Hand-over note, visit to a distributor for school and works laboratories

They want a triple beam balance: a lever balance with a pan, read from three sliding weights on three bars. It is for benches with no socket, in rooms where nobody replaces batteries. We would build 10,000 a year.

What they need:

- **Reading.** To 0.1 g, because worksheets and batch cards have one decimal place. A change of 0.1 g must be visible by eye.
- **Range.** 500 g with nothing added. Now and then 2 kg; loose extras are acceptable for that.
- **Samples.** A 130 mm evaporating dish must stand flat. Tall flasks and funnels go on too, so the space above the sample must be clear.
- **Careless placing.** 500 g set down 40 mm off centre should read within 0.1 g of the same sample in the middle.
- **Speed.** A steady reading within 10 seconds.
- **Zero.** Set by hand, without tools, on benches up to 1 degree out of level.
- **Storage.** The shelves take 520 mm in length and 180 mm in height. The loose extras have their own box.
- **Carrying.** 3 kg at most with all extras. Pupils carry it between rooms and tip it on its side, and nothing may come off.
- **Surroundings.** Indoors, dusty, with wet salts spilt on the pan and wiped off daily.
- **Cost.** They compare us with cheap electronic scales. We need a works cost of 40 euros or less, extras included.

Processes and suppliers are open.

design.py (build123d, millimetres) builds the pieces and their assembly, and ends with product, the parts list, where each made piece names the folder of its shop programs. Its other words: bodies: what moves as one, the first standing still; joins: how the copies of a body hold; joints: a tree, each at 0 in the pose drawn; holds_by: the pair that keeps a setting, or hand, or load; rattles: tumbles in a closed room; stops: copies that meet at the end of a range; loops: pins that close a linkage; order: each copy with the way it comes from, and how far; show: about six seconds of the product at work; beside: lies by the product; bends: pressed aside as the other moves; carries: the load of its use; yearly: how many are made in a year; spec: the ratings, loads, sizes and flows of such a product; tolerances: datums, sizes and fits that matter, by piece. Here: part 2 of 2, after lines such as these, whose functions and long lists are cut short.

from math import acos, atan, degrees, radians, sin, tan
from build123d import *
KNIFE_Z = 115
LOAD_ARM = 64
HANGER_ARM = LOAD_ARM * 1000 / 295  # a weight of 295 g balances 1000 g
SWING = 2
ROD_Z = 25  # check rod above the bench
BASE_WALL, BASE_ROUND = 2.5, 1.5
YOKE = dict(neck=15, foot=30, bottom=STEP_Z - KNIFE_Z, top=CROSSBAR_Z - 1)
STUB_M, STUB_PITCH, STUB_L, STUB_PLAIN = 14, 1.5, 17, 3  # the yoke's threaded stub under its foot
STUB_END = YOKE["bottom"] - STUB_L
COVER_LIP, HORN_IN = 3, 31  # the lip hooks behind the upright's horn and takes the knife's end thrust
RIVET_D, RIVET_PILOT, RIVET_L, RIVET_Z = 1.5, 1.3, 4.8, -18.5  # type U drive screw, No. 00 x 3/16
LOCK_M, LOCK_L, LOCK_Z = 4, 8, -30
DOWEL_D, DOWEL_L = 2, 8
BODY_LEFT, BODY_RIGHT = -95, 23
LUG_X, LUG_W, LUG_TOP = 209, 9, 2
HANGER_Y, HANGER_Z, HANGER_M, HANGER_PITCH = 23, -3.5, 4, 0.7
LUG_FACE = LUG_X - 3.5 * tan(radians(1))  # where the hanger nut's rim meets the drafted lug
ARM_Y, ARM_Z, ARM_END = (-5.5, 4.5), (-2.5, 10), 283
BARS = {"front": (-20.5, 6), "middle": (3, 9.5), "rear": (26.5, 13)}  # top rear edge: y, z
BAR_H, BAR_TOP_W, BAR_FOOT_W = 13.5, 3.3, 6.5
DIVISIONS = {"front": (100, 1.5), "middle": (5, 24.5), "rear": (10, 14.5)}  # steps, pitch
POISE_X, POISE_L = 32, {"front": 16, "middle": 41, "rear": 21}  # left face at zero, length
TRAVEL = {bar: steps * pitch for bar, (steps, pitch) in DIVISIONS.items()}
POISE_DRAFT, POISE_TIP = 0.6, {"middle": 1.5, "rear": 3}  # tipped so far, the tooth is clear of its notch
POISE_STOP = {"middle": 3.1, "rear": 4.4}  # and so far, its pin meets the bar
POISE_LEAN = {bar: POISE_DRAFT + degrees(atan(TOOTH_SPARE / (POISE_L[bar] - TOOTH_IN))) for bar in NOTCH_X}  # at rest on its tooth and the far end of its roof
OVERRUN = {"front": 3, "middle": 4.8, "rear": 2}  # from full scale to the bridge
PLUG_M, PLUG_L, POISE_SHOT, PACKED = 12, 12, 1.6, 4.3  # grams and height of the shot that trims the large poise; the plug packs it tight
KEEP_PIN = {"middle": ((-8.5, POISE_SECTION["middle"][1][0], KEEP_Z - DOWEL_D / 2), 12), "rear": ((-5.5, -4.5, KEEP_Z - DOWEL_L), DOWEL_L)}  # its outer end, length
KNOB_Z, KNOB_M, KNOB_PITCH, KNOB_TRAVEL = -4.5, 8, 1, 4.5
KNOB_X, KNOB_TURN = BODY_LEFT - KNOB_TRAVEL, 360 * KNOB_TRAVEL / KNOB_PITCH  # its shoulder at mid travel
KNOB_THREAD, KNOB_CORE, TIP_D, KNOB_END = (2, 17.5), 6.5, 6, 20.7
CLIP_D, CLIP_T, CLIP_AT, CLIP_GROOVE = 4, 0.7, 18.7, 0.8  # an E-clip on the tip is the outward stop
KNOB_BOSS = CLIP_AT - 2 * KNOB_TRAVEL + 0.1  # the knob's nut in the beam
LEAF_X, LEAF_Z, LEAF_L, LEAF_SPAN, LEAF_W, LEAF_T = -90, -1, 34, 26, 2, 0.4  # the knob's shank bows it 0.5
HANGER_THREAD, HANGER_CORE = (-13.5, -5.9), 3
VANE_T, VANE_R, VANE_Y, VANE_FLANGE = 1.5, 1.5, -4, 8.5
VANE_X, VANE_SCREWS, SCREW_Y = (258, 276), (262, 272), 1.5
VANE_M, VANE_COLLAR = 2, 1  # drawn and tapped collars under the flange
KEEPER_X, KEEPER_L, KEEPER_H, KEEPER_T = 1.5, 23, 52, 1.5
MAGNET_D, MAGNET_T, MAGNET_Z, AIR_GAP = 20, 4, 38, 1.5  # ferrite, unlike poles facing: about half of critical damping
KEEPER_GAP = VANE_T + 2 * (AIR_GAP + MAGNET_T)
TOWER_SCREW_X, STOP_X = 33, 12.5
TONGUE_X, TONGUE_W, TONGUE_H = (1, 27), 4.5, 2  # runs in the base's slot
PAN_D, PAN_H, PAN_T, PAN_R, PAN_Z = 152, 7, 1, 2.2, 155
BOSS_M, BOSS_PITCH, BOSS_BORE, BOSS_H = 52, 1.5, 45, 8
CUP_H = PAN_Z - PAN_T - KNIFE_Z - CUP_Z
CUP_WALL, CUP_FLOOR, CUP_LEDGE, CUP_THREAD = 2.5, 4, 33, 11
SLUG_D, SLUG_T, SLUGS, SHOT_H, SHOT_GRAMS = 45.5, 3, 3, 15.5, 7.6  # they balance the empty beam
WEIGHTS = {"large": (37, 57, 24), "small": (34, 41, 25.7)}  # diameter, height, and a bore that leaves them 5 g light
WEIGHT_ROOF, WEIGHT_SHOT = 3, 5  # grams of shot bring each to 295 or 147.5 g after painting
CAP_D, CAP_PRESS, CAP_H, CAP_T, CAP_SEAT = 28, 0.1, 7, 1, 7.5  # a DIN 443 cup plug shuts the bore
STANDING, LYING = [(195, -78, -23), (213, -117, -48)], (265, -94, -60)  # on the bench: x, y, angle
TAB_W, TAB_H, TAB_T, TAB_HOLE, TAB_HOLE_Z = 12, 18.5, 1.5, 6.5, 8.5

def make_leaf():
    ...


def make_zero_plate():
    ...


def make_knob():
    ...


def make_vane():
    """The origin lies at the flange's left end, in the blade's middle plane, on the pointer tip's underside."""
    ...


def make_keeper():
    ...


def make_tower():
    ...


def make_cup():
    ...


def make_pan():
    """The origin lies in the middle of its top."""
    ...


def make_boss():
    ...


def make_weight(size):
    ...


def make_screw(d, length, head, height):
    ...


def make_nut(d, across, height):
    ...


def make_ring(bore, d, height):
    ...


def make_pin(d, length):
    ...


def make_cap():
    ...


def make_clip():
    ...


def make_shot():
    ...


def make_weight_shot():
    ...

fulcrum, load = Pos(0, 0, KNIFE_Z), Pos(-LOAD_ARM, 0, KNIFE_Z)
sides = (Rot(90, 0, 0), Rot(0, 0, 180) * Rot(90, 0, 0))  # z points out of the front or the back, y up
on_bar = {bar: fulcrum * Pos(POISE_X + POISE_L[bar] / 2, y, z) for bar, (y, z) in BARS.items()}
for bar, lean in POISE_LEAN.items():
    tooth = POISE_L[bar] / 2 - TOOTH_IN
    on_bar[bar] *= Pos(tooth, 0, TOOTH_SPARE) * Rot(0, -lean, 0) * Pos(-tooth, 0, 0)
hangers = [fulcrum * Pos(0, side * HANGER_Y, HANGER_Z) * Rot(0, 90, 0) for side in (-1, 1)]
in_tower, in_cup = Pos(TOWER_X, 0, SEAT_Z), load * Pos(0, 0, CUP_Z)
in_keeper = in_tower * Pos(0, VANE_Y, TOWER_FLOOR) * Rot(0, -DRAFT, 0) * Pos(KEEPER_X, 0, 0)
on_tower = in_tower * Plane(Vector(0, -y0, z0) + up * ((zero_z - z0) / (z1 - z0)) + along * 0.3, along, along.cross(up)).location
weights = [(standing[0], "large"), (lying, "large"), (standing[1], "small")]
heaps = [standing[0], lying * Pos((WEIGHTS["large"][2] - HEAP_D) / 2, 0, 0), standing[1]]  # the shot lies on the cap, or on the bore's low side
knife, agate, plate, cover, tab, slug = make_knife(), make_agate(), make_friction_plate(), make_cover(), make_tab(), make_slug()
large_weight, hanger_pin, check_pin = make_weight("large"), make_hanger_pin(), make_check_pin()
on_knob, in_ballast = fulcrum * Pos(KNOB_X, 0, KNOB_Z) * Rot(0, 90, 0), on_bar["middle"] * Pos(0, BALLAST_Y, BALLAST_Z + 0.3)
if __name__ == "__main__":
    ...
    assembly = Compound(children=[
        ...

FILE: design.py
        on_bar["rear"] * Pos(KEEP_PIN["rear"][0]) * make_pin(DOWEL_D, DOWEL_L),  # Dowel-2
        on_knob * make_knob(),  # Knob-1
        on_knob * Pos(0, 0, CLIP_AT) * Rot(0, 0, 180) * make_clip(),  # Knob clip-1
        fulcrum * Pos(LEAF_X, 0, LEAF_Z) * make_leaf(),  # Leaf spring-1
        *[place * Pos(0, 0, HANGER_ARM) * hanger_pin for place in hangers],  # Hanger pin

        *[place * Pos(0, 0, LUG_FACE) * make_nut(HANGER_M, 7, 2) for place in hangers],  # Hanger nut
        fulcrum * Pos(VANE_X[0], VANE_Y, ARM_Z[0]) * make_vane(),  # Vane-1
        *[fulcrum * Pos(x, SCREW_Y, ARM_Z[1]) * make_screw(VANE_M, 16, 4, 1.6) for x in VANE_SCREWS],  # Vane screw
        in_tower * make_tower(),  # Tower-1
        in_keeper * make_keeper(),  # Keeper-1
        *[in_keeper * Pos(KEEPER_L / 2, 0, MAGNET_Z) * side * Pos(0, 0, KEEPER_GAP / 2 - MAGNET_T) * make_pin(MAGNET_D, MAGNET_T) for side in sides],  # Magnet
        on_tower * make_zero_plate(),  # Zero plate-1
        in_tower * Pos(TOWER_SCREW_X, 0, -BASE_WALL - 0.8) * make_ring(4.3, 9, 0.8),  # Tower washer-1
        in_tower * Pos(TOWER_SCREW_X, 0, -BASE_WALL - 0.8) * Rot(180, 0, 0) * make_screw(4, 12, 8, 3.1),  # Tower screw-1
        in_cup * make_cup(),  # Cup-1
        in_cup * Pos(0, 0, CUP_FLOOR) * make_ring(5.3, 10, 1),  # Cup washer-1
        in_cup * Pos(0, 0, CUP_FLOOR + 1) * make_screw(5, 16, 9.5, 3.7),  # Cup screw-1
        in_cup * Pos(0, 0, CUP_FLOOR) * make_shot(),  # Shot-1
        *[in_cup * Pos(0, 0, CUP_LEDGE + i * SLUG_T) * slug for i in range(SLUGS)],  # Slug
        Pos(-LOAD_ARM, 0, PAN_Z) * make_pan(),  # Pan-1
        Pos(-LOAD_ARM, 0, PAN_Z - PAN_T) * make_boss(),  # Pan boss-1
        *[place * large_weight for place, _ in weights[:2]],  # Large weight
        weights[2][0] * make_weight("small"),  # Small weight-1
        *[place * Pos(0, TAB_T / 2, WEIGHTS[size][1]) * Rot(90, 0, 0) * tab for place, size in weights],  # Tab
        *[place * Pos(0, 0, CAP_SEAT) * make_weight_shot() for place in heaps],  # Weight shot
        *[place * Pos(0, 0, CAP_SEAT) * make_cap() for place, _ in weights],  # Weight cap
    ])


def copies(name, *numbers):
    return [f"{name}-{n}" for n in numbers]


def made(folder, material, finish, **more):
    return {"folder": folder, "material": material, "finish": finish, **more}


def thread(male, d, pitch, start, end):
    return {"male": male, "d": d, "pitch": pitch, "from": start, "to": end}


CREAM, STEEL, STAINLESS = "#e9e0cf paint", "free-cutting steel 11SMnPb30", "stainless steel 304"
SHOT = {"bought": "stainless steel shot 1.5 mm", "material": STAINLESS, "finish": "stainless steel"}
WEIGHT_COPIES = ["Large weight-1", "Large weight-2", "Small weight-1"]
UP, DOWN, LEFT, RIGHT, FRONT, BACK = (0, 0, 1), (0, 0, -1), (-1, 0, 0), (1, 0, 0), (0, -1, 0), (0, 1, 0)


def put(names, way, travel):
    return {"put": [names] if isinstance(names, str) else names, "from": way, "travel": travel}


def put_pairs(name, front, back, travel):
    return [put(copies(name, *front), FRONT, travel), put(copies(name, *back), BACK, travel)]


def square(bar):
    """Downward, as the poise on that bar leans."""
    return Vector(DOWN).rotate(Axis.Y, -POISE_LEAN[bar])


def poise_joint(name, bar):
    """A finger tips it and slides it on; its weight then holds the tooth in a notch."""
    y, z = BARS[bar]
    return {"name": name, "type": "turn-slide", "on": "beam", "moves": name, "at": (POISE_X, y - BAR_TOP_W / 2, KNIFE_Z + z), "axis": RIGHT, "about": FRONT,
            "range": {"slide": [0, TRAVEL[bar] + OVERRUN[bar]], "turn": [0, POISE_STOP[bar]]},
            "after": {f"{name}.turn": POISE_TIP[bar]}, "holds_by": [f"{name.capitalize()}-1", "Beam-1"]}


product = {
    "name": "Triple beam balance",
    "yearly": 10000,
    "pieces": {
        "Base": made("base", "aluminium A380", CREAM),
        "Tower": made("tower", "aluminium A380", CREAM),
        "Beam": made("beam", "aluminium A380", "black paint", threads=[
            thread(False, KNOB_M, KNOB_PITCH, (BODY_LEFT, 0, KNOB_Z), (BODY_LEFT + KNOB_BOSS, 0, KNOB_Z)),
            *[thread(False, HANGER_M, HANGER_PITCH, (LUG_X, y, HANGER_Z), (LUG_X - 7, y, HANGER_Z)) for y in (HANGER_Y, -HANGER_Y)]]),
        "Yoke": made("yoke", "zinc", "chrome", threads=[thread(True, STUB_M, STUB_PITCH, (0, 0, STUB_END), (0, 0, YOKE["bottom"] - STUB_PLAIN))]),
        "Carrier": made("carrier", "zinc", "chrome"),
        "Post": made("post", "cold-heading steel C10C", "zinc steel"),
        "Stem": made("stem", "cold-heading steel C10C", "zinc steel"),
        "Check rod": made("check_rod", "phosphor bronze", "bronze"),
        "Check pin": made("check_pin", "stainless spring steel 301", "stainless steel", flexible=True),
        "Knife": made("knife", "tool steel O1", "steel"),
        "Friction plate": made("friction_plate", "stainless spring steel 301", "stainless steel"),
        "Cover": made("cover", STAINLESS, "stainless steel"),
        "Front strip": made("front_strip", "PC", "white plastic"),
        "Middle strip": made("middle_strip", "PC", "white plastic"),
        "Rear strip": made("rear_strip", "PC", "white plastic"),
        "Zero plate": made("zero_plate", "PC", "black plastic"),
        "Rider": made("rider", STAINLESS, "stainless steel", set=True),
        "Large poise": made("large_poise", "zinc", CREAM),
        "Ballast": made("ballast", "mild steel S235", "zinc steel"),
        "Rear poise": made("rear_poise", "zinc", CREAM),
        "Knob": made("knob", "brass C360", "nickel", threads=[thread(True, KNOB_M, KNOB_PITCH, (0, 0, KNOB_THREAD[0]), (0, 0, KNOB_THREAD[1]))]),
        "Leaf spring": made("leaf_spring", "spring steel", "blackened steel", flexible=True),
        "Hanger pin": made("hanger_pin", STEEL, "nickel", threads=[thread(True, HANGER_M, HANGER_PITCH, (0, 0, HANGER_THREAD[0]), (0, 0, HANGER_THREAD[1]))]),

        "Vane": made("vane", "aluminium 1050-H14", "aluminium", threads=[
            thread(False, VANE_M, 0.4, (x - VANE_X[0], SCREW_Y - VANE_Y, 0), (x - VANE_X[0], SCREW_Y - VANE_Y, -VANE_T - VANE_COLLAR)) for x in VANE_SCREWS]),
        "Keeper": made("keeper", "steel DC01", "zinc steel"),
        "Cup": made("cup", "ABS", "black plastic", threads=[thread(False, BOSS_M, BOSS_PITCH, (0, 0, CUP_H), (0, 0, CUP_H - CUP_THREAD))]),
        "Slug": made("slug", "steel DC01", "zinc steel"),
        "Pan": made("pan", STAINLESS, "stainless steel"),
        "Pan boss": made("pan_boss", STAINLESS, "stainless steel", threads=[thread(True, BOSS_M, BOSS_PITCH, (0, 0, 0), (0, 0, -BOSS_H))]),
        "Large weight": made("large_weight", STEEL, CREAM),
        "Small weight": made("small_weight", STEEL, CREAM),
        "Tab": made("tab", "steel DC01", "nickel"),
        "Agate": {"bought": "self-aligning agate V bearing 10 x 6 x 5.4", "material": "agate", "finish": "grey plastic", "grams": 0.7},
        "Rod bearing": {"bought": "stainless ball bearing 681, 1 x 3 x 1", "material": "steel", "finish": "stainless steel", "grams": 0.03},

        "Drive screw": {"bought": "round-head drive screw, type U, No. 00 x 3/16", "material": "steel", "finish": "nickel", "grams": 0.1,
                        "threads": [thread(True, RIVET_D, -0.5, (0, 0, 0), (0, 0, -RIVET_L))]},
        "Shot": {**SHOT, "grams": SHOT_GRAMS},
        "Magnet": {"bought": f"ferrite disc magnet Y30, {MAGNET_D} x {MAGNET_T}", "material": "ferrite", "finish": "dark grey paint", "grams": 6.2},
        "Poise shot": {**SHOT, "grams": POISE_SHOT},
        "Weight shot": {**SHOT, "grams": WEIGHT_SHOT, "rattles": True},
        "Weight cap": {"bought": f"DIN 443 cup plug {CAP_D}", "material": "steel", "finish": "zinc steel"},
        "Poise plug": {"bought": f"ISO4026 M{PLUG_M}x{PLUG_L}"},
        "Poise pin": {"bought": f"ISO2338 {DOWEL_D}x{KEEP_PIN['middle'][1]}"},
        "Dowel": {"bought": f"ISO2338 {DOWEL_D}x{DOWEL_L}"},
        "Yoke washer": {"bought": f"ISO7089 M{STUB_M}"},
        "Yoke nut": {"bought": f"ISO8675 thin nut M{STUB_M}x{STUB_PITCH}", "material": "steel", "finish": "zinc steel",
                     "threads": [thread(False, STUB_M, STUB_PITCH, (0, 0, 0), (0, 0, 7))]},
        "Post screw": {"bought": f"ISO4026 M{LOCK_M}x{LOCK_L}"},
        "Knob clip": {"bought": f"DIN6799 {CLIP_D}"},
        "Hanger nut": {"bought": f"ISO4035 M{HANGER_M}"},
        "Vane screw": {"bought": f"ISO7045 M{VANE_M}x16"},
        "Tower washer": {"bought": "ISO7089 M4"},
        "Tower screw": {"bought": "ISO7045 M4x12"},
        "Cup washer": {"bought": "ISO7089 M5"},
        "Cup screw": {"bought": "ISO7045 M5x16"},  # tightened to 0.8 Nm
    },
    "bodies": {
        "frame": ["Base-1"],
        "beam": ["Beam-1", "Front strip-1", "Middle strip-1", "Rear strip-1", "Leaf spring-1", "Vane-1", *copies("Vane screw", 1, 2), *copies("Knife", 1, 2, 3, 4),
                 *copies("Hanger pin", 1, 2), *copies("Hanger nut", 1, 2)],
        "pan": ["Carrier-1", "Stem-1", "Check pin-2", "Cup-1", "Cup washer-1", "Cup screw-1", "Shot-1", "Pan-1", "Pan boss-1", *copies("Slug", 1, 2, 3),
                *[copy for name in ("Agate", "Friction plate", "Cover", "Drive screw") for copy in copies(name, 3, 4)]],
        "check rod": ["Check rod-1", *copies("Rod bearing", 1, 2)],
        "large poise": ["Large poise-1", "Ballast-1", "Poise shot-1", "Poise plug-1", "Poise pin-1"],
        "rear poise": ["Rear poise-1", "Dowel-2"],
        "rider": ["Rider-1"],
        "knob": ["Knob-1", "Knob clip-1"],
    },
    "joins": [
        *[[f"Knife-{n}", "Beam-1", "press"] for n in (1, 2, 3, 4)],
        *[[f"{bar} strip-1", "Beam-1", "glue"] for bar in ("Front", "Middle", "Rear")],  # an elastic adhesive film
        ["Stem-1", "Carrier-1", "press"], ["Check pin-1", "Post-1", "snap"], ["Check pin-2", "Stem-1", "snap"],
        *[[f"Rod bearing-{n}", "Check rod-1", "press"] for n in (1, 2)],
        ["Dowel-1", "Yoke-1", "press"], ["Dowel-1", "Base-1", "press"],
        ["Ballast-1", "Large poise-1", "glue"], ["Poise pin-1", "Large poise-1", "press"], ["Dowel-2", "Rear poise-1", "press"],
        ["Keeper-1", "Tower-1", "glue"], ["Magnet-1", "Keeper-1", "glue"], ["Magnet-2", "Keeper-1", "glue"], ["Zero plate-1", "Tower-1", "glue"],
        ["Pan boss-1", "Pan-1", "weld"], ["Shot-1", "Cup-1", "rests"], ["Slug-1", "Cup-1", "rests"], ["Slug-2", "Slug-1", "rests"], ["Slug-3", "Slug-2", "rests"],
        *[[f"{name}-{n}", weight, how] for n, weight in enumerate(WEIGHT_COPIES, 1) for name, how in (("Tab", "glue"), ("Weight cap", "press"))],
    ],
    "joints": [
        {"name": "swing", "type": "hinge", "on": "frame", "moves": "beam", "at": (0, 0, KNIFE_Z), "axis": FRONT, "range": [-SWING, SWING], "holds_by": "load"},
        {"name": "pan", "type": "hinge", "on": "beam", "moves": "pan", "at": (-LOAD_ARM, 0, KNIFE_Z), "axis": FRONT},
        {"name": "check rod", "type": "hinge", "on": "frame", "moves": "check rod", "at": (0, 0, ROD_Z), "axis": FRONT},
        poise_joint("large poise", "middle"),
        poise_joint("rear poise", "rear"),
        # The rider stays by the friction of its own weight
        {"name": "rider", "type": "slide", "on": "beam", "moves": "rider", "at": (POISE_X, BARS["front"][0], KNIFE_Z), "axis": RIGHT, "range": [0, TRAVEL["front"] + OVERRUN["front"]]},
        {"name": "knob", "type": "screw", "on": "beam", "moves": "knob", "at": (BODY_LEFT, 0, KNIFE_Z + KNOB_Z), "axis": RIGHT, "pitch": KNOB_PITCH,
         "range": [-KNOB_TURN, KNOB_TURN], "holds_by": ["Leaf spring-1", "Knob-1"]},
    ],
    "loops": [{"between": ["check rod", "pan"], "at": (-LOAD_ARM, 0, ROD_Z), "axis": FRONT}],
    "stops": [{"joint": "swing", "at": end, "between": ["Beam-1", "Tower-1"]} for end in (-SWING, SWING)]
    + [{"joint": f"{name.lower()}.turn", "at": 0, "between": [f"{name}-1", "Beam-1"]} for name in ("Large poise", "Rear poise")]
    + [{"joint": f"{name}.turn", "at": POISE_STOP[bar], "between": [pin, "Beam-1"]} for name, bar, pin in (("large poise", "middle", "Poise pin-1"), ("rear poise", "rear", "Dowel-2"))]
    + [{"joint": "knob", "at": end, "between": [copy, "Beam-1"]} for end, copy in ((KNOB_TURN, "Knob-1"), (-KNOB_TURN, "Knob clip-1"))],
    "bends": [["Leaf spring-1", "Knob-1"]],
    "beside": [*WEIGHT_COPIES, *[copy for name in ("Tab", "Weight shot", "Weight cap") for copy in copies(name, 1, 2, 3)]],
    "spec": {"size": [464, None, PAN_Z], "grams": 2500, "use": "laboratory bench, indoor"},
    "tolerances": {"together": [["Yoke", "Base"]]},
    "carries": [{"on": ["Pan-1"], "newtons": 26}, *[{"on": [pin], "newtons": 2.9} for pin in copies("Hanger pin", 1, 2)]],
    "order": [
        {"put": ["Base-1"]},
        put("Yoke-1", UP, 25), put("Yoke washer-1", DOWN, 75), put("Yoke nut-1", DOWN, 70), put("Dowel-1", UP, 10),
        put("Post-1", DOWN, 95), put("Post screw-1", BACK, 12), *put_pairs("Agate", [1], [2], 10),
        {"group": "large poise", "steps": [{"put": ["Large poise-1"]}, *[put(copy, square("middle"), 25) for copy in ("Ballast-1", "Poise shot-1", "Poise plug-1")]]},
        {"group": "carrier", "steps": [{"put": ["Carrier-1"]}, put("Stem-1", DOWN, 15)]},  # a jig holds the stem's slot along x
        *[{"group": f"hanger {n}", "steps": [{"put": [f"Hanger pin-{n}"]}, put(f"Hanger nut-{n}", LEFT, 10)]} for n in (1, 2)],
        {"group": "beam", "steps": [
            {"put": ["Beam-1"]}, *put_pairs("Knife", [1, 3], [2, 4], 10),
            {"put": ["Front strip-1", "Middle strip-1", "Rear strip-1"], "path": [(0, -5, 0), (0, 0, 30)]},
            {"put": ["Rider-1"], "path": [(0, 12, 0), (0, 0, 30)]},
            {"put": ["@large poise"], "path": [(0, 0, 3.8), (0, 8.5, 0), (0, 0, -40)]}, put("Poise pin-1", BACK, 30),
            {"put": ["Rear poise-1"], "path": [(0, 0, 3.8), (0, 20, 0)]}, put("Dowel-2", square("rear"), 40),
            put("Leaf spring-1", DOWN, 15), put("Knob-1", LEFT, 25), put("Knob clip-1", DOWN, 15),  # the tip passes under the leaf, and the thread's chamfer lifts it
            put("@hanger 1", RIGHT, 10), put("@hanger 2", RIGHT, 10),
            put("Vane-1", DOWN, 10), put(copies("Vane screw", 1, 2), UP, 20),
            put("@carrier", DOWN, 25), *put_pairs("Agate", [3], [4], 10)]},
        put("@beam", UP, 60),
        *put_pairs("Friction plate", [1, 3], [2, 4], 12),
        *[{"put": copies("Cover", *pair), "path": [(0, 0, COVER_LIP + 0.5), (0, out, 0)]} for pair, out in (((1, 3), -12), ((2, 4), 12))],
        *put_pairs("Drive screw", [1, 3], [2, 4], 12),
        {"group": "check rod", "steps": [{"put": ["Check rod-1"]}, put(copies("Rod bearing", 1, 2), FRONT, 10)]},
        put("@check rod", DOWN, 35), {"put": copies("Check pin", 1, 2), "path": [(0, -14, 0), (0, 0, -30)]},
        {"group": "keeper", "steps": [{"put": ["Keeper-1"]}, put("Magnet-1", UP, 30), put("Magnet-2", UP, 30)]},
        {"group": "tower", "steps": [{"put": ["Tower-1"]}, {"put": ["@keeper"], "path": [(0, 0, 1.5), (-30, 0, 0)]}, put("Zero plate-1", FRONT, 5)]},
        {"put": ["@tower"], "path": [(0, 0, TONGUE_H + 0.5), (40, 0, 0)]}, put("Tower washer-1", DOWN, 20), put("Tower screw-1", DOWN, 30),
        put("Cup-1", UP, 45), put("Cup washer-1", UP, 60), put("Cup screw-1", UP, 70), put("Shot-1", UP, 60),
        *[put(copy, UP, 30) for copy in copies("Slug", 1, 2, 3)],
        {"group": "pan", "steps": [{"put": ["Pan-1"]}, put("Pan boss-1", DOWN, 10)]}, put("@pan", UP, 15),
        *[{"group": weight, "steps": [{"put": [weight]}, *[put(f"{name}-{n + 1}", way, 80) for name in ("Tab", "Weight shot", "Weight cap")]]}
          for n, (weight, way) in enumerate(zip(WEIGHT_COPIES, (DOWN, Vector(LEFT).rotate(Axis.Z, LYING[2]), DOWN)))],
        *[put(f"@{weight}", UP, 10) for weight in WEIGHT_COPIES],
    ],
    "show": [
        {"move": {"swing": SWING}, "seconds": 0.6},
        {"move": {"large poise.turn": POISE_TIP["middle"], "rear poise.turn": POISE_TIP["rear"]}, "seconds": 0.3},
        {"move": {"large poise.slide": 3 * DIVISIONS["middle"][1]}, "seconds": 1.2},
        {"move": {"rear poise.slide": 6 * DIVISIONS["rear"][1]}, "seconds": 1.2},
        {"move": {"large poise.turn": 0, "rear poise.turn": 0}, "seconds": 0.3},
        {"move": {"rider": 120, "swing": -SWING}, "seconds": 1.4},
        {"move": {"rider": 81, "swing": 0}, "seconds": 1},
    ],
}
